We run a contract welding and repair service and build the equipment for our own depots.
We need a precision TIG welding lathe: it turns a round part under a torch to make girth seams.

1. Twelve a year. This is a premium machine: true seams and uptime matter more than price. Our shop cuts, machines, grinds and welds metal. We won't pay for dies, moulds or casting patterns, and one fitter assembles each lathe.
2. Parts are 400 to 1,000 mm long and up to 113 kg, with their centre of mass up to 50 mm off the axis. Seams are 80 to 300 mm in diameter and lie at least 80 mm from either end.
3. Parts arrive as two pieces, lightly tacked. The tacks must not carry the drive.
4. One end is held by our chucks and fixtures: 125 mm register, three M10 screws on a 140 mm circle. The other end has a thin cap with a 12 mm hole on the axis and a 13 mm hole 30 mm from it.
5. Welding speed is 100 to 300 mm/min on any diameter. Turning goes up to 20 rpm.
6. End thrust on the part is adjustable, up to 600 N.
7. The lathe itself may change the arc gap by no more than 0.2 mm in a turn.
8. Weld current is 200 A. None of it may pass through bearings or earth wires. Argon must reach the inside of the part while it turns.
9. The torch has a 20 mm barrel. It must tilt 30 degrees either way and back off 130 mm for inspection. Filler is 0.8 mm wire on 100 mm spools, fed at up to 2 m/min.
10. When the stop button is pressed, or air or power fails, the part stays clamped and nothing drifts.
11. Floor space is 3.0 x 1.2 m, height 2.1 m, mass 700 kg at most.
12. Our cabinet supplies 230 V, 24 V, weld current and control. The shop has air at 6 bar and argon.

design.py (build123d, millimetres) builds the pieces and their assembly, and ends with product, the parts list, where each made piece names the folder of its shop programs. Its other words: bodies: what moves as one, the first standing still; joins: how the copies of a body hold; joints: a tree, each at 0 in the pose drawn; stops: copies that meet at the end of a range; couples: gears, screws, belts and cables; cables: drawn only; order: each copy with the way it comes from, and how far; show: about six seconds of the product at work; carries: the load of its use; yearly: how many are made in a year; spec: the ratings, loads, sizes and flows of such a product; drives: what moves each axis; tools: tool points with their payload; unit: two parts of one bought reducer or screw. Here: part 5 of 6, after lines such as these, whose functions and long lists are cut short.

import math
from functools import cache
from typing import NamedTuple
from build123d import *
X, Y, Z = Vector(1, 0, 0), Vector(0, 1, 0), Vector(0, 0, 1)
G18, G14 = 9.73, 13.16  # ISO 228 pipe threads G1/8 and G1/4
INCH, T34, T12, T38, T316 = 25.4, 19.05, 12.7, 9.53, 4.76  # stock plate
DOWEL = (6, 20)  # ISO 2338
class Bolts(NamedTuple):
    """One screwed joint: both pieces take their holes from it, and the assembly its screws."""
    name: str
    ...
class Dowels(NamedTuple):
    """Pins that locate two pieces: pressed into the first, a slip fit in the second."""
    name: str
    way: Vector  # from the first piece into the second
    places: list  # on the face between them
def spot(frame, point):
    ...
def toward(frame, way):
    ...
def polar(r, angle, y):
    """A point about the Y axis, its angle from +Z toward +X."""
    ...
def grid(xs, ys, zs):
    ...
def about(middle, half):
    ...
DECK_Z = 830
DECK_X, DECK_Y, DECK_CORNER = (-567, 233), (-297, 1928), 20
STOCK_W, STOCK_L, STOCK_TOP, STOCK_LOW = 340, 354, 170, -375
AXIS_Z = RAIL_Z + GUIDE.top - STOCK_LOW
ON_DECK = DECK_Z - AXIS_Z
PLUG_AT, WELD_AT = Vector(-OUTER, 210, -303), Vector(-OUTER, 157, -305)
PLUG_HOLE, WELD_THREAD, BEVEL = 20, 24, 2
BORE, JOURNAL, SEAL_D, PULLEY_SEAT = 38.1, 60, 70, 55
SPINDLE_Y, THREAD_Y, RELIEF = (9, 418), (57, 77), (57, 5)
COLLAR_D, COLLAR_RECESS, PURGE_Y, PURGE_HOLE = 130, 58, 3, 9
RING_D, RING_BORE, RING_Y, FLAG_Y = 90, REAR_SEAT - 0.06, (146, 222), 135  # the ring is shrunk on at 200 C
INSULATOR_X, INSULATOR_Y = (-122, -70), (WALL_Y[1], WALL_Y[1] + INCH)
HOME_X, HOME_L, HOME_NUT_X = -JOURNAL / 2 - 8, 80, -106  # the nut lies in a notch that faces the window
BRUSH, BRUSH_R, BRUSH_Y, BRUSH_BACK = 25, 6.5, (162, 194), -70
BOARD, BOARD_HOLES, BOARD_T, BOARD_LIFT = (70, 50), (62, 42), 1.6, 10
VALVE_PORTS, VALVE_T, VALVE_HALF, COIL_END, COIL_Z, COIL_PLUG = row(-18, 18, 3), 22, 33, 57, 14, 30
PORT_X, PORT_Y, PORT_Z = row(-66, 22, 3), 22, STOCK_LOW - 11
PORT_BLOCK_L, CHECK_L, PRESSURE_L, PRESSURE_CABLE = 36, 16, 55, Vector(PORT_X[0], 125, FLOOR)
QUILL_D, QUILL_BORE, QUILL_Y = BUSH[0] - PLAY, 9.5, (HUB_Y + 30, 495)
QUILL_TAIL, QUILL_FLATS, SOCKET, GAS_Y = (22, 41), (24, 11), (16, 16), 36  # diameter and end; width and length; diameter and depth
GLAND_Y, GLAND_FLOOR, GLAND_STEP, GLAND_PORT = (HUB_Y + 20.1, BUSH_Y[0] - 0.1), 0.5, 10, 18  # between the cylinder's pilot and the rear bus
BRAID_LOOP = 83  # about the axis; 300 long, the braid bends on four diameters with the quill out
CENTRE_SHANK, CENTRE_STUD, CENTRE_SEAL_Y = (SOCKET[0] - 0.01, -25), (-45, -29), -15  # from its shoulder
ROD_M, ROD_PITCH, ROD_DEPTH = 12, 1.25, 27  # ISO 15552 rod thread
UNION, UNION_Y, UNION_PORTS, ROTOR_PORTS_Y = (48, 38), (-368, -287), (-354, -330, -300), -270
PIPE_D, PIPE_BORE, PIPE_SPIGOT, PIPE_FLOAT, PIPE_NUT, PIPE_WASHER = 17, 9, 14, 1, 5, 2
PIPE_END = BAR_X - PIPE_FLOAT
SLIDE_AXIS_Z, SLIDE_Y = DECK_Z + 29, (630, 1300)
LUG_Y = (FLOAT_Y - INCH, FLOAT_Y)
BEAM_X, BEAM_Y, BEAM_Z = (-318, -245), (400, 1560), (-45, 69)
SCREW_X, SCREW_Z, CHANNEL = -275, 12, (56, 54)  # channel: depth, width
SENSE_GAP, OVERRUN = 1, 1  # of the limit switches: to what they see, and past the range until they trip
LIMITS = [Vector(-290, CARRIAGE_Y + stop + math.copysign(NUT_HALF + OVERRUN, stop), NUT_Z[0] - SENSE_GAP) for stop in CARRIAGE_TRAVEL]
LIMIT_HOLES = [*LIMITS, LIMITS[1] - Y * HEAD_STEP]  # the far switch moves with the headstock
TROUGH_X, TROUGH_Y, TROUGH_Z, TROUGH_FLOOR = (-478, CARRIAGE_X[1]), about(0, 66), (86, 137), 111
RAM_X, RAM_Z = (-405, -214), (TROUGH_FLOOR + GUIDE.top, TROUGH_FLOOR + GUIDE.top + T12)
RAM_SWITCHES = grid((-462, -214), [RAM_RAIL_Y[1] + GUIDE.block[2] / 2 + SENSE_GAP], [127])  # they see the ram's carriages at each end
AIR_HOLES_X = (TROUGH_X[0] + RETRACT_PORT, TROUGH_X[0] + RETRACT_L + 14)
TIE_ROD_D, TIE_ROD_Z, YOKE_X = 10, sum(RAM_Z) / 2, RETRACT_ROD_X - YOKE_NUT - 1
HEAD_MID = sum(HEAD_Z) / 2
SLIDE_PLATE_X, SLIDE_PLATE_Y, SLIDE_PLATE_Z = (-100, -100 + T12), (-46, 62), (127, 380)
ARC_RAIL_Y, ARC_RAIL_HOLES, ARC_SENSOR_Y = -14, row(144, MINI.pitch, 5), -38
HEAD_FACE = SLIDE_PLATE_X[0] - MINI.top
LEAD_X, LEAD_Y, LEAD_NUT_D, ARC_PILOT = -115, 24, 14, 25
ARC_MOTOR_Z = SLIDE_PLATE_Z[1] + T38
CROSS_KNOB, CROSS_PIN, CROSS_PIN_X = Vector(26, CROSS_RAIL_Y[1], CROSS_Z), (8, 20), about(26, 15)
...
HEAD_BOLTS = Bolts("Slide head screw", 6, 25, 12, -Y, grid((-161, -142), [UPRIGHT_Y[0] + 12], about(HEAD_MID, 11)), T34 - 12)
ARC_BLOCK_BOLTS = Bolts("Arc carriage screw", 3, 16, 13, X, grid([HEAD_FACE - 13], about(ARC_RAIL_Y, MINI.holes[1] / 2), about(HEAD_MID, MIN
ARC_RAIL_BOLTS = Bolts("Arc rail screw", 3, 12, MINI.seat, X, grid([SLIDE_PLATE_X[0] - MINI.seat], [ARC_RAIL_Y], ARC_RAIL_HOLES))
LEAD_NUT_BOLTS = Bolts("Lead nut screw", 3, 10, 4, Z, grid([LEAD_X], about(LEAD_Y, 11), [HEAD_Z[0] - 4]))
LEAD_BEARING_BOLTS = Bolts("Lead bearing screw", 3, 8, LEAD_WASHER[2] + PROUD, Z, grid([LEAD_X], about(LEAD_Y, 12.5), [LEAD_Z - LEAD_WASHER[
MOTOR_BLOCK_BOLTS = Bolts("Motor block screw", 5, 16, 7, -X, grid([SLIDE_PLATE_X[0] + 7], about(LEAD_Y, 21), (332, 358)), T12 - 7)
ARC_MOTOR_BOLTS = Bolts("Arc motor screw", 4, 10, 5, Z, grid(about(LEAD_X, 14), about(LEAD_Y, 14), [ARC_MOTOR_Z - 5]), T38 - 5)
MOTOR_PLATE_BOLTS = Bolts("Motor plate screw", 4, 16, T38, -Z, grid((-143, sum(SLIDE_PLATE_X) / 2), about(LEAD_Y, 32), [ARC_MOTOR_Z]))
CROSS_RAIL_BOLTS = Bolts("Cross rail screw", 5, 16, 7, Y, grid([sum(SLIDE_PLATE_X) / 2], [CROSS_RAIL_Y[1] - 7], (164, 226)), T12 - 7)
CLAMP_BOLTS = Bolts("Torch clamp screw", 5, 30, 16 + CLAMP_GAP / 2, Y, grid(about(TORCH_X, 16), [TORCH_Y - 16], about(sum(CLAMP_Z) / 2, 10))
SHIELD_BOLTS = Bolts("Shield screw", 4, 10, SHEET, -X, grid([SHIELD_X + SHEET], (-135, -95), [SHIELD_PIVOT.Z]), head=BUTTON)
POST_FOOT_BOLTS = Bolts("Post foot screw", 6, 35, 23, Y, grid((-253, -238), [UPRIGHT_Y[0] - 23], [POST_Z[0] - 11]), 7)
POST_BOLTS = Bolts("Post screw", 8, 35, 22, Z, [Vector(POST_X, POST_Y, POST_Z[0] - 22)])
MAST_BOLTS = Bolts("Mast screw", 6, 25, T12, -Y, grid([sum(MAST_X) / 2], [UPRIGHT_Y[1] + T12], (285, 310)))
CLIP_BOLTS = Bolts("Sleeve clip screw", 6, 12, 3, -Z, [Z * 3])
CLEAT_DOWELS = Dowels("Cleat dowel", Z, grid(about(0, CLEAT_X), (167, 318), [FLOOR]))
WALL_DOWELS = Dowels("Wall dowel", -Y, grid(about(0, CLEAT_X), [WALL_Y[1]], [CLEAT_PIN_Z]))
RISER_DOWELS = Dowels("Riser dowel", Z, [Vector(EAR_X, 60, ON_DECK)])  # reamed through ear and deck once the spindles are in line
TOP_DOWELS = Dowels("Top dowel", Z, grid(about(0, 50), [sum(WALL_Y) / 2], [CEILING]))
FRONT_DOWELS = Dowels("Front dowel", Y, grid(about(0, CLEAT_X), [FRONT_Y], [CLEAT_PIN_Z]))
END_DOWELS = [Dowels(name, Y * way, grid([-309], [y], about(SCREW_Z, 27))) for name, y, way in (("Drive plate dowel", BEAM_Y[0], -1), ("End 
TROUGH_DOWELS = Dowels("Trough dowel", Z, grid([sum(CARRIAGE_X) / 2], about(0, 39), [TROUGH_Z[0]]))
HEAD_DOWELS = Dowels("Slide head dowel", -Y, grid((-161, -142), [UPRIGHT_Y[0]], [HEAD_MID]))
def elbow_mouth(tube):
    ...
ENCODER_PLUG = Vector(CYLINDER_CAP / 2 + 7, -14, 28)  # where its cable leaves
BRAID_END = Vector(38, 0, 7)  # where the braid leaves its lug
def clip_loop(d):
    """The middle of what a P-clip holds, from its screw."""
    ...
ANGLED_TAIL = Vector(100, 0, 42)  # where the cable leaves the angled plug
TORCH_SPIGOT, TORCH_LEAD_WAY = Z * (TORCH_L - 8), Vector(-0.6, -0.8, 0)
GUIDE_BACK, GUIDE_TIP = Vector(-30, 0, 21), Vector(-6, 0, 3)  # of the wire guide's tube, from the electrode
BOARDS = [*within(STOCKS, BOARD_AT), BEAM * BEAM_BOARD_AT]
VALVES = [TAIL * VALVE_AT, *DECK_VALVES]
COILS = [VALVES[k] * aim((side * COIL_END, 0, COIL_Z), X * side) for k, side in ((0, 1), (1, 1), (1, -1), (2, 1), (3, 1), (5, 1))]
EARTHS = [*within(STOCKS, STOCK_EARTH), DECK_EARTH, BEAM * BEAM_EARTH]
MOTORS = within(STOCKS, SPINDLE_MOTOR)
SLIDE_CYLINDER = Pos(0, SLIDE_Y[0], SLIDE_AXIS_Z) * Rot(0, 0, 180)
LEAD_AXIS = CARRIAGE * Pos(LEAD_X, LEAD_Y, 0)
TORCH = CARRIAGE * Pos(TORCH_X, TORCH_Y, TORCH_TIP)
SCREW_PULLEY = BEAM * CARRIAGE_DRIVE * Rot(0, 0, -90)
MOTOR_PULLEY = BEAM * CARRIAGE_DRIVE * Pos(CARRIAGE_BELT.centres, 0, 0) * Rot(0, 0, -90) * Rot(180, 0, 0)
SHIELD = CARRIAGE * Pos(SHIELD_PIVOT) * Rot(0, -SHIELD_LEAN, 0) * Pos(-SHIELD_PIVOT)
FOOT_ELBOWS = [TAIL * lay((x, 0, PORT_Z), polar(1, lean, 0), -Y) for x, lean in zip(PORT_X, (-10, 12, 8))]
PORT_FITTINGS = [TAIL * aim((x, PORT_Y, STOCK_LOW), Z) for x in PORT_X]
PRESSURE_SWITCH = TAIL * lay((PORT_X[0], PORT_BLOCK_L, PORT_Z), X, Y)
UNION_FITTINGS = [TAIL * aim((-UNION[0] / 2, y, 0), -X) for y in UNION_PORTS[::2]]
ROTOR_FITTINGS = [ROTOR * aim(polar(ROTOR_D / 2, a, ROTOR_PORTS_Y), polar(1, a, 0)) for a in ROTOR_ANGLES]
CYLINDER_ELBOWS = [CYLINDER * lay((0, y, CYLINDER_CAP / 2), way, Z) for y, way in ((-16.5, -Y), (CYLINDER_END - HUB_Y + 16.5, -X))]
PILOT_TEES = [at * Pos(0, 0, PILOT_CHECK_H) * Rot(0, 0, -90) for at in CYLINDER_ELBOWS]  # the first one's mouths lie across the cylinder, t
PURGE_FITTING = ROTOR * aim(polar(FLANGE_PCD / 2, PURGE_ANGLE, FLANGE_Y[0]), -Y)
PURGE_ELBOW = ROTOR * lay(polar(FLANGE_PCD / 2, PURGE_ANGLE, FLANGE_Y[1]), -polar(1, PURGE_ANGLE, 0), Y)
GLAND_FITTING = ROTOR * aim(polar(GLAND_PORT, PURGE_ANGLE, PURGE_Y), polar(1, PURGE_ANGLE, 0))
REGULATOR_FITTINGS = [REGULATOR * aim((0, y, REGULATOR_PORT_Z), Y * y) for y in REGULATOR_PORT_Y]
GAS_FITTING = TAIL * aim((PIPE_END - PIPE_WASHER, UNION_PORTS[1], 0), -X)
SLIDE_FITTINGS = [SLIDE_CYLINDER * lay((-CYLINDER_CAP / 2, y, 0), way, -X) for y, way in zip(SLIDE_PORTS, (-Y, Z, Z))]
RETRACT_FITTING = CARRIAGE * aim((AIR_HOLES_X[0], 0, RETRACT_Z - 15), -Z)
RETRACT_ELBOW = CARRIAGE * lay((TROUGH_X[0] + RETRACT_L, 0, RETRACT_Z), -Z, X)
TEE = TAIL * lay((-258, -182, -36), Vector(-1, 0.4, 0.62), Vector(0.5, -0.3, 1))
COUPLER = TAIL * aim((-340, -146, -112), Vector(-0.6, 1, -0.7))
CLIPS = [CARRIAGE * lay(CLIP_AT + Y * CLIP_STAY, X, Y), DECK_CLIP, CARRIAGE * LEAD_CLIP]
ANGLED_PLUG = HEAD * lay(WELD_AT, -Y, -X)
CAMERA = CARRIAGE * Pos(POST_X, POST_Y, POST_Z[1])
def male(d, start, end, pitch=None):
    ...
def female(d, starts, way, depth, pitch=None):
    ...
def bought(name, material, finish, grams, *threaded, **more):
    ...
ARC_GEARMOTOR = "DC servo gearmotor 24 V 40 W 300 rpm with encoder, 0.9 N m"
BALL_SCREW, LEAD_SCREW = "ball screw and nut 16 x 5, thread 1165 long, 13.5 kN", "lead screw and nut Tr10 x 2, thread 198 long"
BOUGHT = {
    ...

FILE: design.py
    "Lead nut": bought(LEAD_SCREW, "bronze", "bronze", 32, *female(10, [Z * -4], Z, 24, 2)),
    "Coupling": bought("shaft coupling 19 x 30 for set screws, bores 6 and 8", "aluminium", "aluminium", 19,
                       *[t for d, z in zip(COUPLING_BORES, COUPLING_SCREWS) for t in female(4, [(-d / 2, 0, z)], -X, (19 - d) / 2)]),
    "Coupling spacer": bought("spacer sleeve 6.2 x 10 x 10", "steel", "zinc steel", 4),
    "Lead bearing washer": bought("large washer 3.2 x 9 x 0.8, ISO 7093", "steel", "zinc steel", 0.35),
    "Coupling set screw": {"bought": "ISO4026 M4x6"},
    "Stop pin": {"bought": f"ISO2338 {STOP_PIN[0]}x{STOP_PIN[1]}"},
    "Arc motor": bought(ARC_GEARMOTOR, "steel", "black paint", 850, *female(4, grid(about(0, 14), about(0, 14), [0]), Z, 8)),
    "Arc motor shaft": bought(ARC_GEARMOTOR, "steel", "bright steel", 20),
    **{name: bought(f"star knob 32, M6x{stud} stud, DIN 6336", "PA6", "black plastic", 11 + stud // 5, male(6, Z * 0, Z * -stud))
       for name, stud in zip(("Star knob", "Cross knob"), KNOB_STUDS)},
    "Knob spacer": bought(f"spacer sleeve 6.4 x 16 x {KNOB_SPACER}", "aluminium", "aluminium", 9),
    "Cross washer": bought("large washer 6.4 x 18 x 1.6, ISO 7093", "steel", "zinc steel", 2.8),
    "Cross pin": {"bought": f"ISO2338 {CROSS_PIN[0]}x{CROSS_PIN[1]}"},
    "Torch": bought("TIG machine torch 200 A, barrel 20", "copper", "black plastic", 180),
    "Wire guide": bought("cold wire guide with a clamp ring for a 20 barrel", "brass", "brass", 45),
    "Shield glass": bought("welding filter glass, shade 10, cut to size", "glass", "#1c2a18 plastic", 36),
}
FASTENINGS = [entry for value in list(globals().values()) for entry in (value if isinstance(value, list) else [value])]
BOUGHT |= {b.name: {"bought": f"{b.head} M{b.d}x{b.length}"} for b in FASTENINGS if isinstance(b, Bolts)}
BOUGHT |= {d.name: {"bought": f"ISO2338 {DOWEL[0]}x{DOWEL[1]}"} for d in FASTENINGS if isinstance(d, Dowels)}
BOUGHT[HUB_BOLTS.name]["finish"] = "zinc steel"
# The threads that the lathe and the fine taps cut
THREADS = {
    "Spindle": [male(JOURNAL, Y * THREAD_Y[0], Y * THREAD_Y[1], 2)],
    "Centre": [male(ROD_M, Y * CENTRE_STUD[0], Y * CENTRE_STUD[1], ROD_PITCH)],
    "Quill": [*female(ROD_M, [Y * QUILL_Y[0]], Y, ROD_DEPTH, ROD_PITCH), *female(ROD_M, [Y * (QUILL_Y[1] - SOCKET[1])], -Y, ROD_DEPTH, ROD_PITCH)],
    "Tie rod": [male(6, Z * (RAM_X[0] - YOKE_X + 2), Z * (RAM_X[0] - YOKE_X + 12)), *female(6, [Z * 0], Z, 13)],
    "Insulator": female(12, [(INSULATOR_X[1], FLAG_Y, 0)], -X, 20, 1),
    "Beam": female(8, [(at.X, at.Y, BEAM_Z[0]) for at in LIMIT_HOLES], Z, SCREW_Z - CHANNEL[1] / 2 - BEAM_Z[0], 1),
    "Slide head": female(8, [(HEAD_FACE, ARC_SENSOR_Y, HEAD_MID)], -X, 20, 1),
    "Trough": female(8, [(at.X, TROUGH_Y[1], at.Z) for at in RAM_SWITCHES], -Y, 6, 1),
    "Rod lug": female(ROD_M, [(0, LUG_Y[0], SLIDE_AXIS_Z - AXIS_Z)], Y, INCH, ROD_PITCH),
    "Service side": female(WELD_THREAD, [WELD_AT], X, INCH),
    "Ram": female(6, [(RAM_X[0], 0, TIE_ROD_Z)], X, 14),
    "Torque pipe": [male(G14, Z * (-UNION[0] / 2 - PIPE_NUT - 3), Z * (10 - UNION[0] / 2)), *female(10, [Z * PIPE_END], Z, 12, 1)],
}

# ---------------------------------------------------------------- Order of assembly; each step also says which body its copies belong to
BODIES = {"bed": []}


def named(name, *numbers):
    return [f"{name}-{n}" for n in numbers or [1]]


def batch(name, count, k=0):
    return named(name, *range(k * count + 1, (k + 1) * count + 1))


def on(body, names):
    BODIES.setdefault(body, []).extend(names)
    return names


def put(names, way=None, travel=0, then=None):
    if way is None:
        return {"put": names}
    if then:
        return {"put": names, "path": [list(way * travel), list(then)]}
    return {"put": names, "from": list(way), "travel": travel}


def drive_in(body, bolts, frame=BED, k=0, travel=0, then=None):
    return put(on(body, batch(bolts.name, len(bolts.seats), k)), toward(frame, -bolts.way), travel or bolts.length + bolts.sunk + 15, then)


def press_in(body, dowels, frame=BED, k=0, travel=30):
    return put(on(body, batch(dowels.name, len(dowels.places), k)), toward(frame, dowels.way), travel)


def fit_in(body, name, places, first=1, travel=25):
    return [put(on(body, named(name, first + k)), toward(place, Z), travel) for k, place in enumerate(places)]


def group(name, steps, way, travel, then=None):
    return [{"group": name, "steps": steps}, put([f"@{name}"], way, travel, then)]


def board_steps(body, k):
    up = toward(BOARDS[k], Z)
    return [put(on(body, batch("Board spacer", 4, k)), up, 20), put(on(body, named("Junction board", k + 1)), up, 20), drive_in(body, BOARD_BOLTS, BOARDS[k], k, 30)]


def earth_steps(body, k):
    up = toward(EARTHS[k], Z)
    return [*[put(on(body, named(name, k + 1)), up, 20) for name in ("Earth terminal", "Earth washer")], drive_in(body, EARTH_BOLTS, EARTHS[k], k)]


def bed_steps():
    """The deck is ground on its frame, and stays on it."""
    slide = [
        put(named("Slide cylinder") + named("Slide encoder") + on("stock", named("Slide rod"))), put(named("Cylinder foot", 1), -Y, 360), put(named("Cylinder foot", 2), Y, 30),
        *[drive_in("bed", SLIDE_BOLTS, foot, k) for k, foot in enumerate(FEET)],
        *fit_in("bed", "Slide elbow", SLIDE_FITTINGS[:2]), *fit_in("bed", "Line elbow", SLIDE_FITTINGS[2:]),
        *[put(on("stock", named(name)), -Y, 30) for name in ("Rod nut", "Floating joint", "Rod lug")],
    ]
    return [
        *group("frame", [put(named("Backbone", 1)), put(named("Cross tube", 1, 2, 3, 4), X, 50), put(named("Backbone", 2), X, 50), put(named("Leg", 1, 2), -Z, 50),
                         put(named("Cross tube", 5, 6), X, 50), put(named("Leg", 3, 4), X, 150), put(batch("Foot plate", 4), -Z, 50),
                         {"group": "feet", "steps": [put(batch("Levelling foot", 4)), put(batch("Foot nut", 4), Z, 90)]}, put(["@feet"], -Z, 80),
                         put(named("Tube plug", 1, 2), -Y, 40), put(named("Tube plug", 3, 4), Y, 40)], Z, 50),
        put(named("Deck"), Z, 50), drive_in("bed", DECK_BOLTS),
        put(named("Rail plate"), Z, 50), drive_in("bed", RAIL_PLATE_BOLTS),
        put(named("Stock rail", 1, 2), Z, 50), drive_in("bed", RAIL_BOLTS),
        put(on("stock", named("Stock carriage", 2, 4)), -Y, 660), put(on("stock", named("Stock carriage", 1, 3)), -Y, 400),
        put(named("Stop block", 1, 2), Z, 50), drive_in("bed", STOP_BOLTS),
        *group("slide cylinder", slide, Z, 80), *[drive_in("bed", FOOT_BOLTS, k=k, travel=70) for k in (0, 1)],
        put(batch("Riser shim", 4), Z, 20), put(named("Riser", 1, 2), Z, 50), put(batch("Riser washer", 4), Z, 40),
        *[drive_in("bed", bolts, k=k) for bolts in (RISER_BOLTS, JACK_BOLTS) for k in (0, 1)],
        *[step for k, name in enumerate(("Slide valve", "Retract valve", "Lock valve", "Air manifold", "Dump valve"), 1)
          for step in (put(named(name), Z, 50), drive_in("bed", VALVE_BOLTS, k=k))],
        *[put(named("Coil plug", k + 1), toward(COILS[k], Z), 15, Z * 80) for k in range(1, len(COILS))], *earth_steps("bed", 2),
        put(named("Sleeve clip", 2), Z, 40), drive_in("bed", CLIP_BOLTS, k=1),
    ]


def quill_steps():
    """The quill goes in from the nose, through both bushes and into the gland."""
    spindle, radial = "tail spindle", toward(ROTOR, Z)
    return [
        *group("gland", [put(on(spindle, named("Gas gland"))), put(on(spindle, named("Rod seal")), -Y, 10), put(on(spindle, named("Quill seal")), Y, 15)], -Y, 130),
        put(on(spindle, named("Gland fitting")), toward(GLAND_FITTING, Z), 60, Y * -60),
        put(on("quill", named("Quill")), Y, 450), put(on(spindle, named("Quill key")), radial, 30, Z * 160), drive_in(spindle, KEY_BOLTS, ROTOR, travel=160),
    ]


def stock_steps(k):
    """The tailstock (0) or the headstock (1). The front cone and the return ring are warmed and go on the spindle at the bench."""
    at, turning, n = STOCKS[k], SPINDLES[k], k + 1
    body, spindle, motor = (("stock", "tail spindle", "tail motor"), ("bed", "head spindle", "head motor"))[k]
    right, front, radial = toward(at, X), toward(at, Y), toward(turning, Z)

    def one(name, where=body):
        return on(where, named(name, n))

    def cartridge_steps(end, out, travel):
        c = 2 * k + 1 + end
        return group(f"cartridge {c}", [put(on(body, named("Cartridge", c))), *[put(on(body, named(name, c)), out, 40) for name in ("Bearing liner", "Bearing cup")]], -front, travel)

    def cone_step(end, travel):
        return put(on(spindle, named("Bearing cone", 2 * k + 1 + end)), -front, travel)

    def cap_steps(end, out):
        c = 2 * k + 1 + end
        return [*group(f"cap {c}", [put(on(body, named("Bearing cap", c))), put(on(body, named("Lip seal", c)), out, 20)], out, 130),
                drive_in(body, CARTRIDGE_BOLTS, CARTRIDGES[c - 1], c - 1, 130)]

    base, shaft = [put(one("Base plate")), press_in(body, CLEAT_DOWELS, at, k), *earth_steps(body, k)], [put(one("Spindle", spindle))]
    if k == 0:
        base += [put(one("Port block"), -Z, 30), drive_in(body, PORT_BOLTS), *fit_in(body, "Port fitting", PORT_FITTINGS[:2], travel=40),
                 *fit_in(body, "Check valve", PORT_FITTINGS[2:], travel=40), put(one("Pressure switch"), Y, 15, Z * -30)]
        shaft += [put(on(spindle, named("Quill bush", b)), way, 140) for b, way in ((1, -front), (2, front))]
    shaft += [cone_step(0, 370), *cartridge_steps(0, front, 370), put(one("Return ring", spindle), -front, 230)]
    return [
        *group(f"base {n}", base, Z, 60), drive_in(body, (BASE_BOLTS, HEADSTOCK_BOLTS)[k], at), *([drive_in(body, LUG_BOLTS)] if k == 0 else []),
        put(on(body, batch("Cleat", 2, k)), Z, 50), drive_in(body, CLEAT_BOLTS, at, k), press_in(body, WALL_DOWELS, at, k),
        put(one("Service side"), -right, 50), drive_in(body, SIDE_BOLTS[0], at, k),
        put(one("Plain side"), right, 50), drive_in(body, SIDE_BOLTS[1], at, k, 50, Z * 560),
        *group(f"wall {n}", [put(one("Insulator")), put(one("Brush holder"), front, 30), put(on(body, batch("Insulator washer", 2, 2 * k)), -front, 30),
                             drive_in(body, HOLDER_BOLTS, at, k), put(one("Bearing wall"), -front, 30),
                             put(on(body, batch("Insulator washer", 2, 2 * k + 1)), front, 90), drive_in(body, INSULATOR_BOLTS, at, k, 90), *board_steps(body, k)], -front, 14, Z * 540),
        drive_in(body, WALL_BOLTS, at, k, 150),
        *([put(one("Clamp valve"), Z, 560), drive_in(body, VALVE_BOLTS, at, 0, 560), put(one("Coil plug"), front, 280)] if k == 0 else []),
        *group(f"motor {n}", [put(one("Spindle motor") + one("Spindle motor shaft", motor)), put(one("Motor bracket"), -front, 80), drive_in(body, GEARBOX_BOLTS, at, k, 60),
                              put(one("Motor pulley", motor), -front, 50), put(one("Pulley washer", motor), -front, 20), drive_in(motor, PULLEY_BOLTS, at, k)], -front, 320),
        put(on(body, batch("Bracket washer", 4, k)), -front, 130), drive_in(body, BRACKET_BOLTS, at, k, 130),
        press_in(body, FRONT_DOWELS, at, k), put(one("Front plate"), front, 50), drive_in(body, FRONT_BOLTS, at, k),
        *group(f"spindle {n}", shaft, front, 400), *cap_steps(0, front),
        put(one("Nose plate", spindle), front, 40), drive_in(spindle, NOSE_BOLTS, turning, k),
        *cartridge_steps(1, -front, 150), cone_step(1, 150), put(one("Seal spacer", spindle), -front, 110), *cap_steps(1, -front), put(one("Locknut", spindle), -front, 90),
        put(one("Spindle key", spindle), radial, 10, front * -80), put(one("Spindle pulley", spindle), -front, 80),
        {"put": one("Spindle belt"), "in_place": "wound"},  # the endless belt is looped on with the motor slid up
        put(one("Collar", spindle), -front, 50), drive_in(spindle, COLLAR_BOLTS, turning, k),
        put(on(body, batch("Brush", 2, k)), -right, 150), put(on(body, batch("Brush spring", 2, k)), -right, 120),
        put(one("Brush cap"), -right, 90), drive_in(body, BRUSH_BOLTS, at, k, 100),
        put(one("Home sensor"), -right, 150), put(one("Sensor nut"), -right, 80),
        put(one("Multipin socket"), -right, 30), drive_in(body, SOCKET_BOLTS, at, k), put(one("Weld socket"), -right, 50),
        drive_in(spindle, FLAG_BOLTS, turning, k, 200), *(quill_steps() if k == 0 else []),
        press_in(body, TOP_DOWELS, at, k), put(one("Top plate"), Z, 50), drive_in(body, TOP_BOLTS, at, k),
        put(one("End cover"), -front, 40), drive_in(body, COVER_BOLTS, at, k),
        put(one("Multipin plug"), -right, 30), *([put(on(body, named("Angled weld plug")), -right, 40)] if k else []),  # the tail has no weld cable
    ]


def access_steps(body, k):
    return [put(on(body, named("Access cover", k + 1)), toward(STOCKS[k], -X), 30), drive_in(body, ACCESS_BOLTS, STOCKS[k], k)]


def clamp_steps():
    """What the tailstock carries outboard, and on its nose."""
    spindle = "tail spindle"
    return [
        *group("flange", [put(on(spindle, named("Flange"))), *fit_in(spindle, "Purge fitting", [PURGE_FITTING]), *fit_in(spindle, "Purge elbow", [PURGE_ELBOW])], -Y, 50),
        *group("quill cylinder", [put(on(spindle, named("Quill cylinder")) + on("quill", named("Quill rod"))), put(on(spindle, named("Hub")), Y, 70),
                                  drive_in(spindle, CYLINDER_BOLTS, travel=60), *fit_in(spindle, "Pilot check", CYLINDER_ELBOWS),
                                  *fit_in(spindle, "Pilot tee", PILOT_TEES)], -Y, 60),  # its rod is screwed into the quill
        drive_in(spindle, HUB_BOLTS, travel=200),
        put(on(spindle, named("Braid lug")), Y, 80), drive_in(spindle, BRAID_BOLTS, ROTOR * BRAID_LUGS[0], travel=80),
        *group("driver", [put(on("quill", named("Driver"))), put(on("quill", named("Driver pin")), Y, 30), put(on("quill", named("Braid lug", 2)), -Y, 20),
                          drive_in("quill", BRAID_BOLTS, ROTOR * BRAID_LUGS[1], 1)], Y, 50),
        *group("centre", [put(on("quill", named("Centre"))), put(on("quill", named("Centre seal")), -Y, 40)], Y, 80), *access_steps("stock", 0),
        put(on(spindle, named("Union adapter")), -Y, 30), drive_in(spindle, ADAPTER_BOLTS),
        put(on(spindle, named("Union rotor")) + on("stock", named("Union body")), -Y, 30), drive_in(spindle, ROTOR_BOLTS, travel=150),
        *fit_in(spindle, "Rotor fitting", ROTOR_FITTINGS), *fit_in("stock", "Union fitting", UNION_FITTINGS),
        *group("torque pipe", [put(on("stock", named("Torque pipe"))), put(on("stock", named("Pipe nut")), X, 30)], -X, 30),
        *group("side bar", [put(on("stock", named("Side bar"))), put(on("stock", named("Regulator bracket")), -X, 30), drive_in("stock", REGULATOR_BOLTS),
                            {"group": "regulator", "steps": [put(on("stock", named("Regulator"))), put(on("stock", named("Gauge")), X, 20),
                                                             *fit_in("stock", "Regulator fitting", REGULATOR_FITTINGS)]}, put(["@regulator"], Z, 80),
                            put(on("stock", named("Regulator nut")), -Z, 70)], -X, 50),
        drive_in("stock", BAR_BOLTS), put(on("stock", named("Pipe washer")), -X, 25), *fit_in("stock", "Gas fitting", [GAS_FITTING]), *fit_in("stock", "Foot elbow", FOOT_ELBOWS, travel=400),
        put(on("stock", named("Air tee") + named("Line coupler")), -X, 250), {"put": on("stock", named("Pipe tie")), "in_place": "tied"},
    ]


def chuck_steps():
    """The headstock is jacked, shimmed and shifted into line with the tailstock, then dowelled."""
    return [put(on("head spindle", named("Flange", 2)), Y, 30), drive_in("head spindle", FLANGE_BOLTS, HEAD),
            put(on("head spindle", named("Chuck")), -Y, 30), drive_in("head spindle", CHUCK_BOLTS, HEAD, travel=130), *access_steps("bed", 1),
            *[press_in("bed", RISER_DOWELS, k=k, travel=620) for k in (0, 1)]]


def beam_steps():
    def bearing(name, n):
        return named(f"{name} bearing outer", n) + on("ball screw", named(f"{name} bearing inner", n))

    columns = [step for k in (0, 1) for step in (
        *group(f"column {k + 1}", [put(named("Column foot", k + 1)), put(named("Column tube", k + 1), Z, 30), put(named("Gusset", k + 1), X, 100),
                                   put(named("Column head", k + 1), Z, 30)], Z, 50), drive_in("bed", COLUMN_BOLTS, k=k, travel=130, then=Y * (2 * k - 1) * 900))]
    beam = [
        put(named("Beam")), *[press_in("bed", dowels) for dowels in END_DOWELS], put(named("Beam rail", 1, 2), X, 30), drive_in("bed", BEAM_RAIL_BOLTS),
        put(on("carriage", named("Beam carriage", 1, 3)), Y, 620), put(on("carriage", named("Beam carriage", 2, 4)), Y, 460),
        *group("screw", [put(on("ball screw", named("Ball screw")) + on("carriage", named("Ball nut"))), put(on("carriage", named("Nut bracket")), Y, 540),
                         drive_in("carriage", NUT_BOLTS)], X, 100),
        put(on("carriage", named("Carriage plate")), X, 30), drive_in("carriage", CARRIAGE_BOLTS), drive_in("carriage", NUT_BRACKET_BOLTS),
        put(named("Drive plate"), -Y, 70), drive_in("bed", END_BOLTS[0]), put(bearing("Fixed", 2), -Y, 60), put(bearing("Fixed", 1), -Y, 60),
        put(named("Bearing retainer"), -Y, 50), drive_in("bed", RETAINER_BOLTS), put(on("ball screw", named("Screw locknut")), -Y, 50),
        put(bearing("Floating", 1), Y, 30), put(on("ball screw", named("Circlip")), Y, 20), put(named("End plate"), Y, 40), drive_in("bed", END_BOLTS[1]),
        put(named("Carriage motor") + on("carriage motor", named("Carriage motor shaft")), Y, 60), drive_in("bed", FEED_MOTOR_BOLTS, travel=45),
        put(on("ball screw", named("Screw pulley")), -Y, 40), put(on("carriage motor", named("Carriage motor pulley")), -Y, 40),
        put(on("ball screw", named("Pulley set screw", 1)), toward(SCREW_PULLEY, X), 80), put(on("carriage motor", named("Pulley set screw", 2)), toward(MOTOR_PULLEY, X), 80),
        {"put": named("Carriage belt"), "in_place": "wound"},  # the endless belt is looped on with the motor slid in
        put(named("Buffer", 1), Y, 30), put(named("Buffer", 2), -Y, 30), put(named("Limit switch", 1, 2), -Z, 60), put(named("Switch nut", 1, 2), -Z, 30),
        put(named("Belt cover"), -Y, 50), drive_in("bed", BELT_COVER_BOLTS), *board_steps("bed", 2), *earth_steps("bed", 3),
        put(named("Cover stay"), -X, 120), put(named("Motor cover"), -X, 120), drive_in("bed", MOTOR_COVER_BOLTS), drive_in("bed", STAY_BOLTS),
        put(named("Beam cover"), Z, 40), drive_in("bed", BEAM_COVER_BOLTS), put(named("Beam guard"), X, 70), drive_in("bed", GUARD_BOLTS),
    ]
    return [*columns, *group("beam", beam, Z, 100), drive_in("bed", BEAM_BOLTS), drive_in("bed", BEAM_BOLTS, k=1)]

def tower_steps():
    def fit(body, name, way=None, travel=30, n=1):
        return put(on(body, named(name, n)), way, travel)

    arc_slide = [
        fit("arc slide", "Slide plate"), fit("arc slide", "Travel pin", -X, n=2), fit("arc slide", "Arc rail", -X), drive_in("arc slide", ARC_RAIL_BOLTS),
        fit("ram", "Arc carriage", -Z, 140), fit("ram", "Slide head", -X, 50), drive_in("ram", ARC_BLOCK_BOLTS), fit("ram", "Travel pin", Y, 40),
        put(on("lead screw", named("Lead screw")) + on("ram", named("Lead nut")), -Z, 260), drive_in("ram", LEAD_NUT_BOLTS),
        *group("motor block", [fit("arc slide", "Motor block"), put(on("arc slide", named("Lead bearing outer")) + on("lead screw", named("Lead bearing inner")), -Z, 20),
                               put(on("arc slide", named("Lead bearing washer", 1, 2)), -Z, 20), drive_in("arc slide", LEAD_BEARING_BOLTS)], Z, 80),
        drive_in("arc slide", MOTOR_BLOCK_BOLTS), fit("lead screw", "Coupling spacer", Z, 60), fit("lead screw", "Coupling", Z, 60),
        *group("arc motor", [put(on("arc slide", named("Arc motor")) + on("lead screw", named("Arc motor shaft"))), fit("arc slide", "Motor plate", -Z, 50),
                             drive_in("arc slide", ARC_MOTOR_BOLTS)], Z, 50),
        drive_in("arc slide", MOTOR_PLATE_BOLTS, travel=100), put(on("lead screw", named("Coupling set screw", 1, 2)), -X, 70), fit("ram", "Limit switch", -X, 80, 3), fit("ram", "Switch nut", -X, 50, 3),
        fit("arc slide", "Cross rail", -Y), drive_in("arc slide", CROSS_RAIL_BOLTS),
    ]
    return [
        press_in("carriage", TROUGH_DOWELS), fit("carriage", "Trough", Z, 50), drive_in("carriage", TROUGH_BOLTS, travel=70),
        put(on("carriage", named("Ram rail", 1, 2)), Z, 50), drive_in("carriage", RAM_RAIL_BOLTS),
        put(on("ram", named("Ram carriage", 2, 4)), -X, 220), put(on("ram", named("Ram carriage", 1, 3)), -X, 160),
        put(on("carriage", named("Limit switch", 4, 5)), Y, 60), put(on("carriage", named("Switch nut", 4, 5)), Y, 60),
        *group("retract cylinder", [put(on("carriage", named("Retract cylinder")) + on("ram", named("Retract rod"))), fit("carriage", "Cylinder plate", -X, 150),
                                    fit("carriage", "Cylinder nut", -X, 140), *fit_in("carriage", "Line elbow", [RETRACT_ELBOW], 2)], -X, 270),
        drive_in("carriage", NOSE_PLATE_BOLTS), *fit_in("carriage", "Retract fitting", [RETRACT_FITTING], travel=40),
        *group("ram", [fit("ram", "Ram"), fit("ram", "Upright", Z), drive_in("ram", UPRIGHT_BOLTS), fit("ram", "Feeder plate", Z), drive_in("ram", FEEDER_BOLTS),
                       fit("ram", "Tie rod", -X), press_in("ram", HEAD_DOWELS)], Z, 50), drive_in("ram", RAM_BOLTS, travel=110),
        fit("ram", "Lead clip", Z, 110), drive_in("ram", CLIP_BOLTS, k=2, travel=110),
        fit("ram", "Yoke nut", -X), fit("ram", "Yoke", -X), drive_in("ram", YOKE_BOLTS), fit("ram", "Yoke nut", -X, n=2),
        put(on("ram", named("Feed unit")) + on("wire drive", named("Feed pinion")), -Y, 140), drive_in("ram", FEED_UNIT_BOLTS, travel=70),
        fit("ram", "Feeder cover", -Y, 70), drive_in("ram", FEEDER_COVER_BOLTS),
        *group("post", [fit("ram", "Post foot"), fit("ram", "Post", Z), drive_in("ram", POST_BOLTS), fit("ram", "Camera", Z)], Z, 140), drive_in("ram", POST_FOOT_BOLTS, travel=130),
        fit("ram", "Cable mast", Y), drive_in("ram", MAST_BOLTS), fit("ram", "Clip stay", Y), {"put": on("ram", named("Post tie", 1, 2)), "in_place": "tied"},
        *group("arc slide", arc_slide, -Y, 170), drive_in("ram", HEAD_BOLTS),
        fit("ram", "Spool washer", Y, 110), fit("spool", "Wire spool", Y, 110), fit("ram", "Spool washer", Y, 60, 2),
        fit("ram", "Spool drag spring", Y, 60), fit("ram", "Spool pin", Y, 110),
        fit("ram", "Sleeve clip", Y), drive_in("ram", CLIP_BOLTS, CLIPS[0]),
        *group("swivel arm", [fit("cross slide", "Swivel arm"), put(on("cross slide", named("Cross pin", 1, 2)), Y, 20)], -Y, 30),
        fit("cross slide", "Cross washer", Y), fit("cross slide", "Cross knob", Y, 130),
        fit("torch clamp", "Friction washer", -Y), *group("torch clamp", [fit("torch clamp", "Torch clamp"), fit("torch clamp", "Stop pin", Y)], -Y, 30),
        fit("cross slide", "Knob spacer", -Y), fit("cross slide", "Star knob", -Y, 60),
        *group("torch", [fit("torch", "Torch"), fit("torch", "Wire guide", -Z, 70)], -Y, 50), fit("torch clamp", "Clamp cap", -Y), drive_in("torch clamp", CLAMP_BOLTS),
        fit("shield", "Friction washer", -Y, n=2),
        *group("shield", [fit("shield", "Shield bar"), fit("shield", "Shield frame", toward(SHIELD, X)), drive_in("shield", SHIELD_BOLTS, SHIELD),
                           fit("shield", "Shield glass", toward(SHIELD, X)), fit("shield", "Stop pin", Y, n=2)], -Y, 30),
        fit("shield", "Shield spring", Y), fit("shield", "Shield pin", Y, 45),
    ]


ORDER = [*bed_steps(), *stock_steps(0), *clamp_steps(), *stock_steps(1), *chuck_steps(), *beam_steps(), *tower_steps(),
         put(on("head spindle", named("Workpiece")), -Y, 50, X * 300)]


def joins(how, *pairs_of_copies):
    return [[a, b, how] for a, b in pairs_of_copies]


JOINS = [
    *joins("weld", *[(f"Cross tube-{c}", f"Backbone-{b}") for c in (1, 2, 3, 4) for b in (1, 2)],  # MIG fillets
           *[(f"Leg-{n}", other) for n in (1, 2, 3, 4) for other in (f"Backbone-{(n + 1) // 2}", f"Cross tube-{6 - n % 2}", f"Foot plate-{n}")],
           *[(f"{a}-{n}", f"{b}-{n}") for n in (1, 2) for a, b in (("Column tube", "Column foot"), ("Column tube", "Column head"), ("Gusset", "Column tube"), ("Gusset", "Column foot"))]),
    *joins("press", *[(f"Tube plug-{n}", f"Backbone-{2 - n % 2}") for n in (1, 2, 3, 4)],
           *[(f"{a}-{n}", f"{b}-{n}") for n in (1, 2, 3, 4) for a, b in (("Bearing liner", "Cartridge"), ("Bearing cup", "Bearing liner"), ("Lip seal", "Bearing cap"))],
           *[(piece, f"Spindle-{n}") for n in (1, 2) for piece in (*batch("Bearing cone", 2, n - 1), f"Return ring-{n}")],
           ("Quill bush-1", "Spindle-1"), ("Quill bush-2", "Spindle-1"), ("Driver pin-1", "Driver-1"),
           ("Travel pin-1", "Slide head-1"), ("Travel pin-2", "Slide plate-1"),
           ("Stop pin-1", "Torch clamp-1"), ("Stop pin-2", "Shield bar-1"), ("Lead bearing inner-1", "Lead screw-1"),
           *[(f"Cleat dowel-{n}", f"Base plate-{(n + 3) // 4}") for n in range(1, 9)], *[(f"Top dowel-{n}", f"Bearing wall-{(n + 1) // 2}") for n in (1, 2, 3, 4)],
           *[(f"{pin}-{n}", f"Cleat-{n}") for n in (1, 2, 3, 4) for pin in ("Wall dowel", "Front dowel")],
           *[(f"{pin}-{n}", f"{plate}-1") for n in (1, 2)
             for pin, plate in (("Drive plate dowel", "Beam"), ("End plate dowel", "Beam"), ("Trough dowel", "Carriage plate"), ("Slide head dowel", "Upright"),
                                ("Riser dowel", "Deck"), ("Cross pin", "Swivel arm"))]),
    *joins("clamp", ("Wire guide-1", "Torch-1")),
    *joins("tie", ("Post tie-1", "Post-1"), ("Post tie-2", "Post-1"), ("Pipe tie-1", "Torque pipe-1")),
    *joins("glue", ("Shield glass-1", "Shield frame-1")),  # heat-proof silicone
]


def joint(name, kind, base, moves, frame, at, axis, travel=None, **more):
    return {"name": name, "type": kind, "on": base, "moves": moves, "at": list(spot(frame, at)), "axis": list(axis), **({"range": list(travel)} if travel else {}), **more}


# ---------------------------------------------------------------- Hoses and cables
BLUE, DARK, PALE, WHITE, GREY = "#1f7fc4 plastic", "black rubber", "#ddd5a8 plastic", "#c8c8c0 plastic", "#4a4a46 plastic"
EARTH, COPPER = "#7fa82a plastic", "copper"


def via(body, frame, *points):
    return [(body, spot(frame, p), None) for p in points]


def end(body, frame, at=(0, 0, 0), out=Z):
    """A port or terminal, and the way that the lead leaves it."""
    return [(body, spot(frame, at), toward(frame, Vector(out).normalized()))]


def socket(body, frame, tube):
    return end(body, frame, Z * (2 * tube + 4))


def elbow(body, frame, tube):
    return end(body, frame, elbow_mouth(tube) - X * 2, X)


def valve_port(body, valve, k):
    return end(body, VALVES[valve], (VALVE_PORTS[k], 0, VALVE_T + 8))


def coil(body, k):
    return end(body, COILS[k], Z * COIL_PLUG)


def earth(body, k):
    return end(body, EARTHS[k], (26, 0, 3.5), X)


def valve_terminal(body, board):
    return end(body, BOARDS[board], (BOARD[0] / 2 - 2, 0, 5), X)


def terminal(body, board, k):
    return end(body, BOARDS[board], (BOARD_PLUGS[k], BOARD[1] / 2 - 2, 5), Y)


def to_floor(d, y):
    """Over the deck's left edge and down to the floor, toward the power source."""
    x, top = DECK_X[0], DECK_Z + d / 2 + 1
    return (end("bed", BED, (x - 2, y, top), -X) + end("bed", BED, (x - 3.5 * d - 15, y, top - 3.5 * d - 30), -Z)
            + end("bed", BED, (x - 3.5 * d - 15, y, 4 * d + 40), -Z) + end("bed", BED, (x - 7 * d - 55, y, d / 2), X))


def under_bed(d, x, y, back):
    """Down beside the deck and along the floor, toward the power source; so far back, it passes the leg."""
    return (end("bed", BED, (x, y, DECK_Z - 40), -Z) + end("bed", BED, (x, y - back, 4 * d + 60), -Z)
            + end("bed", BED, (x - 4 * d - 70, y - back, d / 2), -X) + end("bed", BED, (DECK_X[0] - 140, y - back, d / 2), X))


def lead(d, finish, *stations):
    """The last station's way is turned round: the lead runs into it."""
    stops = [s for station in stations for s in station]
    places, through = [s[1] for s in stops], []
    for k, (body, at, way) in enumerate(stops):
        if way is None:
            way = ((at - places[k - 1]).normalized() + (places[k + 1] - at).normalized()).normalized()
        through.append([body, [round(v, 1) for v in at], [round(v, 3) for v in way * (-1 if k == len(stops) - 1 else 1)]])
    return {"d": d, "finish": finish, "through": through}


def air_lines():
    spindle, stock = "tail spindle", "stock"
    return [
        lead(8, BLUE, end(stock, TEE, Z * -20, -Z), via(stock, TAIL, (-294, -172, -107), (-334, -173, -165), (-389, -185, -232), (-448, -230, -295), (-513, -295, -372)),
             via("bed", TAIL, (-560, -365, -560)), end("bed", BED, (-575, -400, 90), -Z), end("bed", BED, (-660, -410, 4), X)),
        lead(8, BLUE, end(stock, TEE, Z * 20), socket(stock, REGULATOR_FITTINGS[1], 8)),
        lead(8, BLUE, socket(stock, REGULATOR_FITTINGS[0], 8),
             via(stock, TAIL, (-238, -380, 0), (-248, -374, -95), (-270, -311, -178), (-290, -240, -203), (-321, -139, -190), (-326, -58, -105), (-275, -22, -22),
                 (-215, -34, 18), (-172, -62, 18), (-150, -92, -40), (-115, -96, -95), (-74, -82, -147), (-36, -52, -226), (-16, -19, -311)), elbow(stock, FOOT_ELBOWS[2], 8)),
        lead(8, BLUE, socket(stock, UNION_FITTINGS[1], 8),
             via(stock, TAIL, (-93, -304, -14), (-135, -302, -42), (-170, -290, -90), (-195, -260, -160), (-218, -160, -242), (-196, -100, -256), (-155, -56, -268), (-100, -24, -312)),
             elbow(stock, FOOT_ELBOWS[0], 8)),
        lead(8, BLUE, socket(stock, UNION_FITTINGS[0], 8),
             via(stock, TAIL, (-92, -338, 15), (-125, -286, 27), (-151, -227, 35), (-140, -160, 15), (-92, -122, -58), (-20, -92, -122), (18, -62, -205), (10, -45, -286)),
             elbow(stock, FOOT_ELBOWS[1], 8)),
        *[lead(6, BLUE, socket(stock, fitting * Pos(0, 0, longer), 6), end(stock, TAIL, (30, y, z), X), valve_port(stock, 0, port))
          for fitting, longer, port, y, z in zip(PORT_FITTINGS, (0, 0, CHECK_L), (0, 2, 1), (12, 44, 28), (-262, -272, -284))],
        # Each line passes the pilot port of the other line's check valve on its way to the cylinder: first the opening line, then the clamping line
        lead(4, DARK, socket(spindle, ROTOR_FITTINGS[1], 4), via(spindle, TAIL, (60, -264, 7), (76, -238, 16), (75, -205, 25)), elbow(spindle, PILOT_TEES[1] * Rot(0, 0, 180), 4)),
        lead(4, DARK, elbow(spindle, PILOT_TEES[1], 4), via(spindle, TAIL, (53, -102, 21)), elbow(spindle, CYLINDER_ELBOWS[0], 4)),
        lead(4, DARK, socket(spindle, ROTOR_FITTINGS[2], 4), via(spindle, TAIL, (-12, -262, -50), (10, -238, -66), (42, -190, -66), (66, -130, -46), (80, -75, -16)),
             elbow(spindle, PILOT_TEES[0] * Rot(0, 0, 180), 4)),
        lead(4, DARK, elbow(spindle, PILOT_TEES[0], 4), via(spindle, TAIL, (56, -64, 61), (43, -105, 58), (30, -142, 49)), elbow(spindle, CYLINDER_ELBOWS[1], 4)),
        # The branch to the valves on the deck; two loose turns before the dump valve pay out as the stock runs back
        lead(6, DARK, end(stock, TEE, X * 16, X), via(stock, TAIL, (-300, -168, -44)), end(stock, COUPLER, Z * 2, -Z)),
        lead(6, DARK, end(stock, COUPLER, Z * 50), via(stock, TAIL, (-420, 0, -250)),
             via("bed", TAIL, (-490, 190, -385), (-552, 420, ON_DECK + 26), (-548, 780, ON_DECK + 45), (-545, 1170, ON_DECK + 50)),
             *[end("bed", TAIL, (x, y, ON_DECK + lift), way) for x, y, lift, way in ((-550, 1295, 5, Y), (-515, 1330, 4, X), (-480, 1295, 4, -Y), (-480, 1225, 4, -Y),
                                                                                     (-445, 1190, 4, X), (-410, 1225, 4, Y))],
             via("bed", TAIL, (-402, 1320, ON_DECK + 22), (-390, 1385, ON_DECK + 78)), valve_port("bed", 5, 1)),
        lead(6, DARK, valve_port("bed", 5, 0), via("bed", TAIL, (-338, 1405, ON_DECK + 72), (-306, 1365, ON_DECK + 32)), end("bed", VALVES[4], (VALVE_HALF - 2, 0, COIL_Z), X)),
        lead(6, DARK, valve_port("bed", 4, 0), via("bed", TAIL, (-305, 1190, ON_DECK + 80), (-335, 1035, ON_DECK + 80)), valve_port("bed", 2, 1)),
        lead(6, DARK, valve_port("bed", 4, 1), via("bed", TAIL, (-255, 1235, ON_DECK + 80), (-160, 1155, ON_DECK + 80)), valve_port("bed", 3, 1)),
        lead(6, DARK, valve_port("bed", 4, 2), via("bed", TAIL, (-245, 1270, ON_DECK + 80), (-30, 1190, ON_DECK + 76), (55, 1160, ON_DECK + 76)), valve_port("bed", 1, 1)),
        lead(6, BLUE, valve_port("bed", 3, 0), via("bed", TAIL, (-85, 1108, ON_DECK + 80), (20, 1060, ON_DECK + 70), (70, 920, ON_DECK + 12), (78, 740, ON_DECK + 30), (55, 680, ON_DECK + 78)),
             elbow("bed", SLIDE_FITTINGS[2], 6)),
        lead(6, BLUE, valve_port("bed", 1, 0), via("bed", TAIL, (80, 1090, ON_DECK + 70), (46, 1030, ON_DECK + 12), (44, 850, ON_DECK + 20)), elbow("bed", SLIDE_FITTINGS[0], 6)),
        lead(6, BLUE, valve_port("bed", 1, 2), via("bed", TAIL, (88, 1195, ON_DECK + 85), (52, 1258, ON_DECK + 95)), elbow("bed", SLIDE_FITTINGS[1], 6)),
        # The retract cylinder's hoses hang in loops that reach both ends of the beam
        lead(6, DARK, socket("carriage", RETRACT_FITTING, 6), via("carriage", CARRIAGE, (AIR_HOLES_X[0], 0, 30), (-475, 60, -160), (-470, 200, -290)),
             via("bed", TAIL, (-420, 1300, -335), (-385, 1160, -290), (-366, 1030, -300)), valve_port("bed", 2, 0)),
        lead(6, DARK, elbow("carriage", RETRACT_ELBOW, 6), via("carriage", CARRIAGE, (AIR_HOLES_X[1] - 3, 0, 85)), end("carriage", CARRIAGE, (AIR_HOLES_X[1] - 22, 0, 75), -X),
             end("carriage", CARRIAGE, (-400, 14, 78), -X), via("carriage", CARRIAGE, (-450, 22, 20), (-455, 70, -150), (-445, 200, -270)),
             via("bed", TAIL, (-395, 1290, -310), (-355, 1150, -270), (-330, 1025, -295)), valve_port("bed", 2, 2)),
    ]


def gas_lines():
    """Every thread on the gas side takes a sealant."""
    spindle = "tail spindle"
    return [
        lead(6, DARK, socket("stock", GAS_FITTING, 6), via("stock", TAIL, (-240, -338, -50), (-280, -306, -105), (-287, -282, -175), (-267, -290, -243), (-240, -312, -320)),
             via("bed", TAIL, (-222, -345, -480)), end("bed", BED, (-222, -360, 70), -Z), end("bed", BED, (-290, -380, 3), X)),
        lead(4, PALE, socket(spindle, ROTOR_FITTINGS[0], 4), via(spindle, TAIL, (-26, -258, 44), (-9, -225, 56), (-15, -156, 45), (-34, -88, 54), (-56, -58, 77)),
             socket(spindle, PURGE_FITTING, 4)),
        lead(4, PALE, elbow(spindle, PURGE_ELBOW, 4), end(spindle, GLAND_FITTING, Z * (COLLAR_D / 2 - GLAND_PORT + 2), -Z), socket(spindle, GLAND_FITTING, 4)),
    ]


def stock_wiring(k):
    at, body = STOCKS[k], ("stock", "bed")[k]
    inlet, top = PLUG_AT + X * 12, BRUSH_BOLTS.seats[1]
    return [
        lead(8, GREY, end(body, at, inlet + Y * 4, X), via(body, at, (-120, 220, -295), (-80, 252, -243), (-46, 284, -206)), end(body, MOTORS[k], (-9, 216, 34), -X)),
        lead(6, GREY, end(body, at, inlet - Y * 4, X), end(body, at, (-126, 203, -268), Z), via(body, at, (-130, 222, -20), (-118, 205, 48)),
             end(body, at, (-92, 160, 55), -Y), terminal(body, k, 1)),
        lead(3, EARTH, earth(body, k), via(body, at, (-100, 226, -330), (-122, 211, -312)), end(body, at, inlet - Z * 6.5, X)),
        lead(4, GREY, end(body, at, (HOME_X - HOME_L, FLAG_Y, 0), -X), end(body, at, (-137, FLAG_Y, 19), Z),
             end(body, at, (-137, FLAG_Y, 36), Z), terminal(body, k, 0)),
        lead(12, DARK, end(body, at, WELD_AT + X * (INCH + 8), X), end(body, at, (-92, 163, -255), Z), end(body, at, (-112, sum(BRUSH_Y) / 2, -27), -Z)),
        *[lead(4.5, COPPER, end(body, at, (BRUSH_BACK, y, 0), -X), end(body, at, (-112, y, 0), -X), end(body, at, (-129, (y + top.Y) / 2, top.Z * 0.6), (0, top.Y - y, top.Z)),
               end(body, at, top - X * BRUSH_BOLTS.d, -X)) for y in BRUSH_Y],
    ]


def clamp_wiring():
    """The clamp valve and the pressure switch, and the 50 mm2 braid that keeps the quill and its spindle at one voltage."""
    stock, spindle, (x, y, z) = "stock", "tail spindle", PRESSURE_CABLE
    return [
        lead(4, GREY, valve_terminal(stock, 0), via(stock, TAIL, (20, 140, 100), (95, 146, 50), (110, 155, -100), (106, 165, -290)), coil(stock, 0)),
        lead(4, GREY, end(stock, PRESSURE_SWITCH, Z * PRESSURE_L), end(stock, TAIL, (x, y - 13, PORT_Z), Y), end(stock, TAIL, (x, y, STOCK_LOW + 2), Z), end(stock, TAIL, (x, y, z + 10), Z),
             via(stock, TAIL, (-72, 128, -200), (-92, 150, -80), (-95, 228, -40), (-88, 230, 30), (-76, 175, 62)), end(stock, TAIL, (-76, 152, 58), -Y), terminal(stock, 0, 2)),
        lead(8.5, COPPER, end("quill", ROTOR * BRAID_LUGS[1], BRAID_END, X), via("quill", ROTOR, polar(72, 258, 476), polar(BRAID_LOOP, 285, 469)),
             via(spindle, ROTOR, *[polar(BRAID_LOOP, angle, y) for angle, y in ((325, 460), (355, 454), (25, 450))], polar(77, 56, 446)), end(spindle, ROTOR * BRAID_LUGS[0], BRAID_END, X)),
    ]


def deck_wiring():
    def lying(d, *points):
        return via("bed", BED, *[(x, y, DECK_Z + d / 2 + 1 + lift) for x, y, lift in points])

    return [
        lead(10, GREY, end("stock", TAIL, PLUG_AT - X * 60, -X), via("stock", TAIL, (-290, 225, -345)),
             lying(10, (-400, 285, 12), (-505, 335, 12), (-545, 450, 0), (-480, 590, 12), (-350, 600, 12), (-252, 500, 0), (-272, 360, 0), (-400, 305, 0)), to_floor(10, 300)),
        lead(10, GREY, end("bed", HEAD, PLUG_AT - X * 60, -X), under_bed(10, DECK_X[1] + 60, 1660, 160)),
        lead(12, DARK, end("bed", ANGLED_PLUG, ANGLED_TAIL, X), under_bed(12, 212, DECK_Y[1] + 50, 0)),
        lead(3.5, EARTH, earth("bed", 2), end("bed", BED, (DECK_X[0] - 25, 1000, DECK_Z - 70), -Z), end("bed", BED, (DECK_X[0] - 25, 1000, 55), -Z),
             end("bed", BED, (DECK_X[0] - 80, 1000, 2), X)),
        lead(6, WHITE, coil("bed", 1), lying(6, (118, 1285, 6), (180, 1280, 0), (212, 1150, 0)), end("bed", BED, (215, 900, DECK_Z + 4), -Y), end("bed", BED, (222, 230, DECK_Z + 4), -Y),
             via("stock", TAIL, (185, 10, -380), (85, -48, -383), (-38, -52, -383), (-140, -25, -381)), lying(6, (-265, 130, 2), (-410, 225, 0)), to_floor(6, 262)),
        lead(6, WHITE, coil("bed", 2), lying(6, (80, 1015, 42), (0, 1005, 66), (-110, 950, 14), (-205, 800, 0), (-232, 640, 0), (-215, 400, 0), (-260, 265, 0), (-420, 255, 0)), to_floor(6, 280)),
        lead(4, GREY, coil("bed", 4), lying(4, (-140, 1290, 0), (-230, 1335, 0), (-420, 1345, 0)), to_floor(4, 1345)),
        lead(4, GREY, coil("bed", 5), to_floor(4, 1420)),
        lead(4, DARK, end("bed", SLIDE_CYLINDER, ENCODER_PLUG), lying(4, (-12, 640, 76), (55, 632, 55), (130, 630, 4), (215, 630, 10)), under_bed(4, DECK_X[1] + 30, 630, 0)),
    ]


def beam_wiring():
    return [
        lead(8, DARK, end("bed", BEAM * FEED_MOTOR, (0, 153, 24), Y), via("bed", BEAM, (-372, 590, -5), (-400, 610, -180), (-460, 650, -375)), to_floor(8, 670)),
        lead(6, GREY, terminal("bed", 2, 1), via("bed", BEAM, (-345, 660, -90), (-400, 670, -250), (-470, 685, -385)), to_floor(6, 690)),
        lead(3.5, GREY, end("bed", BEAM, LIMITS[0] - Z * 45, -Z), via("bed", BEAM, (-298, 545, -85), (-325, 615, -68)), terminal("bed", 2, 0)),
        lead(3.5, GREY, end("bed", BEAM, LIMITS[1] - Z * 45, -Z), via("bed", BEAM, (-292, 1410, -82), (-300, 1100, -58), (-305, 800, -66), (-330, 692, -60)), terminal("bed", 2, 2)),
        lead(4, GREY, valve_terminal("bed", 2), via("bed", BEAM, (-338, 722, -25), (-300, 790, -180), (-215, 900, -360), (-208, 960, -395)), coil("bed", 3)),
        lead(3.5, EARTH, earth("bed", 3), via("bed", BEAM, (-340, 755, -160), (-470, 745, -392)), to_floor(3.5, 745)),
    ]


def tower_wiring():
    def sleeve(y, z):
        return end("ram", CLIPS[0], clip_loop(SLEEVE_D) + (15, -z, y), X)

    def clipped(body, k, d, way):
        return [stop for x in (-12, 12) for stop in end(body, CLIPS[k], clip_loop(d) + way * x, way)]

    # The torch's and the arc motor's leads hang in loops that take the slides' strokes and the tilt; the sleeve's loop reaches both ends of the beam
    return [
        lead(SLEEVE_D, DARK, end("ram", CLIPS[0], clip_loop(SLEEVE_D) + X * 15, -X), end("ram", CLIPS[0], clip_loop(SLEEVE_D) - X * 12, -X), via("ram", CARRIAGE, (-360, 140, 195)),
             via("carriage", CARRIAGE, (-448, 140, 30), (-400, 40, -170)), via("bed", BEAM, (-335, 930, -215), (-365, 790, -275), (-455, 790, -345), (-470, 920, -392)),
             clipped("bed", 1, SLEEVE_D, X), to_floor(SLEEVE_D, 1190)),
        lead(TORCH_LEAD_D, DARK, end("torch", TORCH, TORCH_SPIGOT + TORCH_LEAD_WAY * 18, TORCH_LEAD_WAY), end("arc slide", CARRIAGE, (-122, -195, 272), -Y),
             via("ram", CARRIAGE, (-129, -235, 259), (-146, -250, 226), (-163, -235, 193)), *[end("ram", CARRIAGE, (-170, y, 180), Y) for y in (-195, -130)],
             via("ram", CARRIAGE, (-186, -76, 168)), clipped("ram", 2, TORCH_LEAD_D, X), end("ram", CARRIAGE, (-380, -76, 160), -X), via("ram", CARRIAGE, (-446, -90, 124)),
             via("carriage", CARRIAGE, (-515, -70, 10), (-530, 60, -170), (-500, -30, -300)), via("bed", BEAM, (-515, 850, -372), (-520, 760, -384)), to_floor(TORCH_LEAD_D, 715)),
        lead(6, DARK, end("arc slide", LEAD_AXIS, (0, 35, ARC_MOTOR_Z + 72), Y), via("arc slide", CARRIAGE, (LEAD_X, 125, 445), (LEAD_X, 215, 360)),
             via("ram", CARRIAGE, (-125, 215, 270), (-160, 155, 255)), sleeve(6, -2)),
        lead(3.5, GREY, end("ram", CARRIAGE, (SLIDE_PLATE_X[0] - SENSE_GAP - 45, ARC_SENSOR_Y, HEAD_MID), -X),
             via("ram", CARRIAGE, (-178, -25, 245), (-176, 25, 286), (-174, 80, 288), (-180, 126, 268)), sleeve(-4, -7)),
        lead(CAMERA_LEAD_D, DARK, end("ram", CAMERA, (4, 17, 16), -Z), *[end("ram", CARRIAGE, (POST_X, POST_Y + (POST_D + CAMERA_LEAD_D) / 2, z), -Z) for z in POST_TIES[::-1]],
             via("ram", CARRIAGE, (-218, 52, 390), (-216, 86, 348), (-184, 124, 302)), sleeve(4, 8)),
        lead(8, DARK, end("ram", CARRIAGE * FEEDER_AT, Y * 62, Y), via("ram", CARRIAGE, (-320, 122, 189), (-265, 175, 192), (-185, 185, 210), (-150, 160, 262)), sleeve(-4, 4)),
        *[lead(3.5, GREY, end("carriage", CARRIAGE, at + Y * 45, Y), via("carriage", CARRIAGE, *way, (-480, y, -20), (-490, y + 90, -190)),
               via("bed", BEAM, (-450 - y / 2, 1120, -300), (-520, y + 790, -380)), to_floor(3.5, y + 730))
          for at, y, way in zip(RAM_SWITCHES, (112, 100), ([(-466, 118, 105)], [(-228, 118, 104), (-320, 100, 88), (-440, 96, 70)]))],
        # The filler wire in its liner
        lead(4, DARK, end("ram", CARRIAGE, SPOOL_AT + (0, 25, -SPOOL_WOUND / 2 - 2), -X), via("ram", CARRIAGE, (-300, 92, 194), (-360, 86, 212), (-415, 52, 204), (-432, 2, 187)),
             end("ram", CARRIAGE * FEEDER_AT, (-72, WIRE_Y, WIRE_Z), X), end("ram", CARRIAGE * FEEDER_AT, (-42, WIRE_Y, WIRE_Z), -X)),
        lead(4, DARK, end("ram", CARRIAGE * FEEDER_AT, (42, WIRE_Y, WIRE_Z), X), end("ram", CARRIAGE * FEEDER_AT, (64, WIRE_Y, WIRE_Z), X),
             via("ram", CARRIAGE, (-224, -58, 220), (-230, -165, 215)), via("arc slide", CARRIAGE, (-215, -185, 155), (-150, -105, 126)), end("torch", TORCH, GUIDE_BACK, GUIDE_BACK - GUIDE_TIP)),
    ]
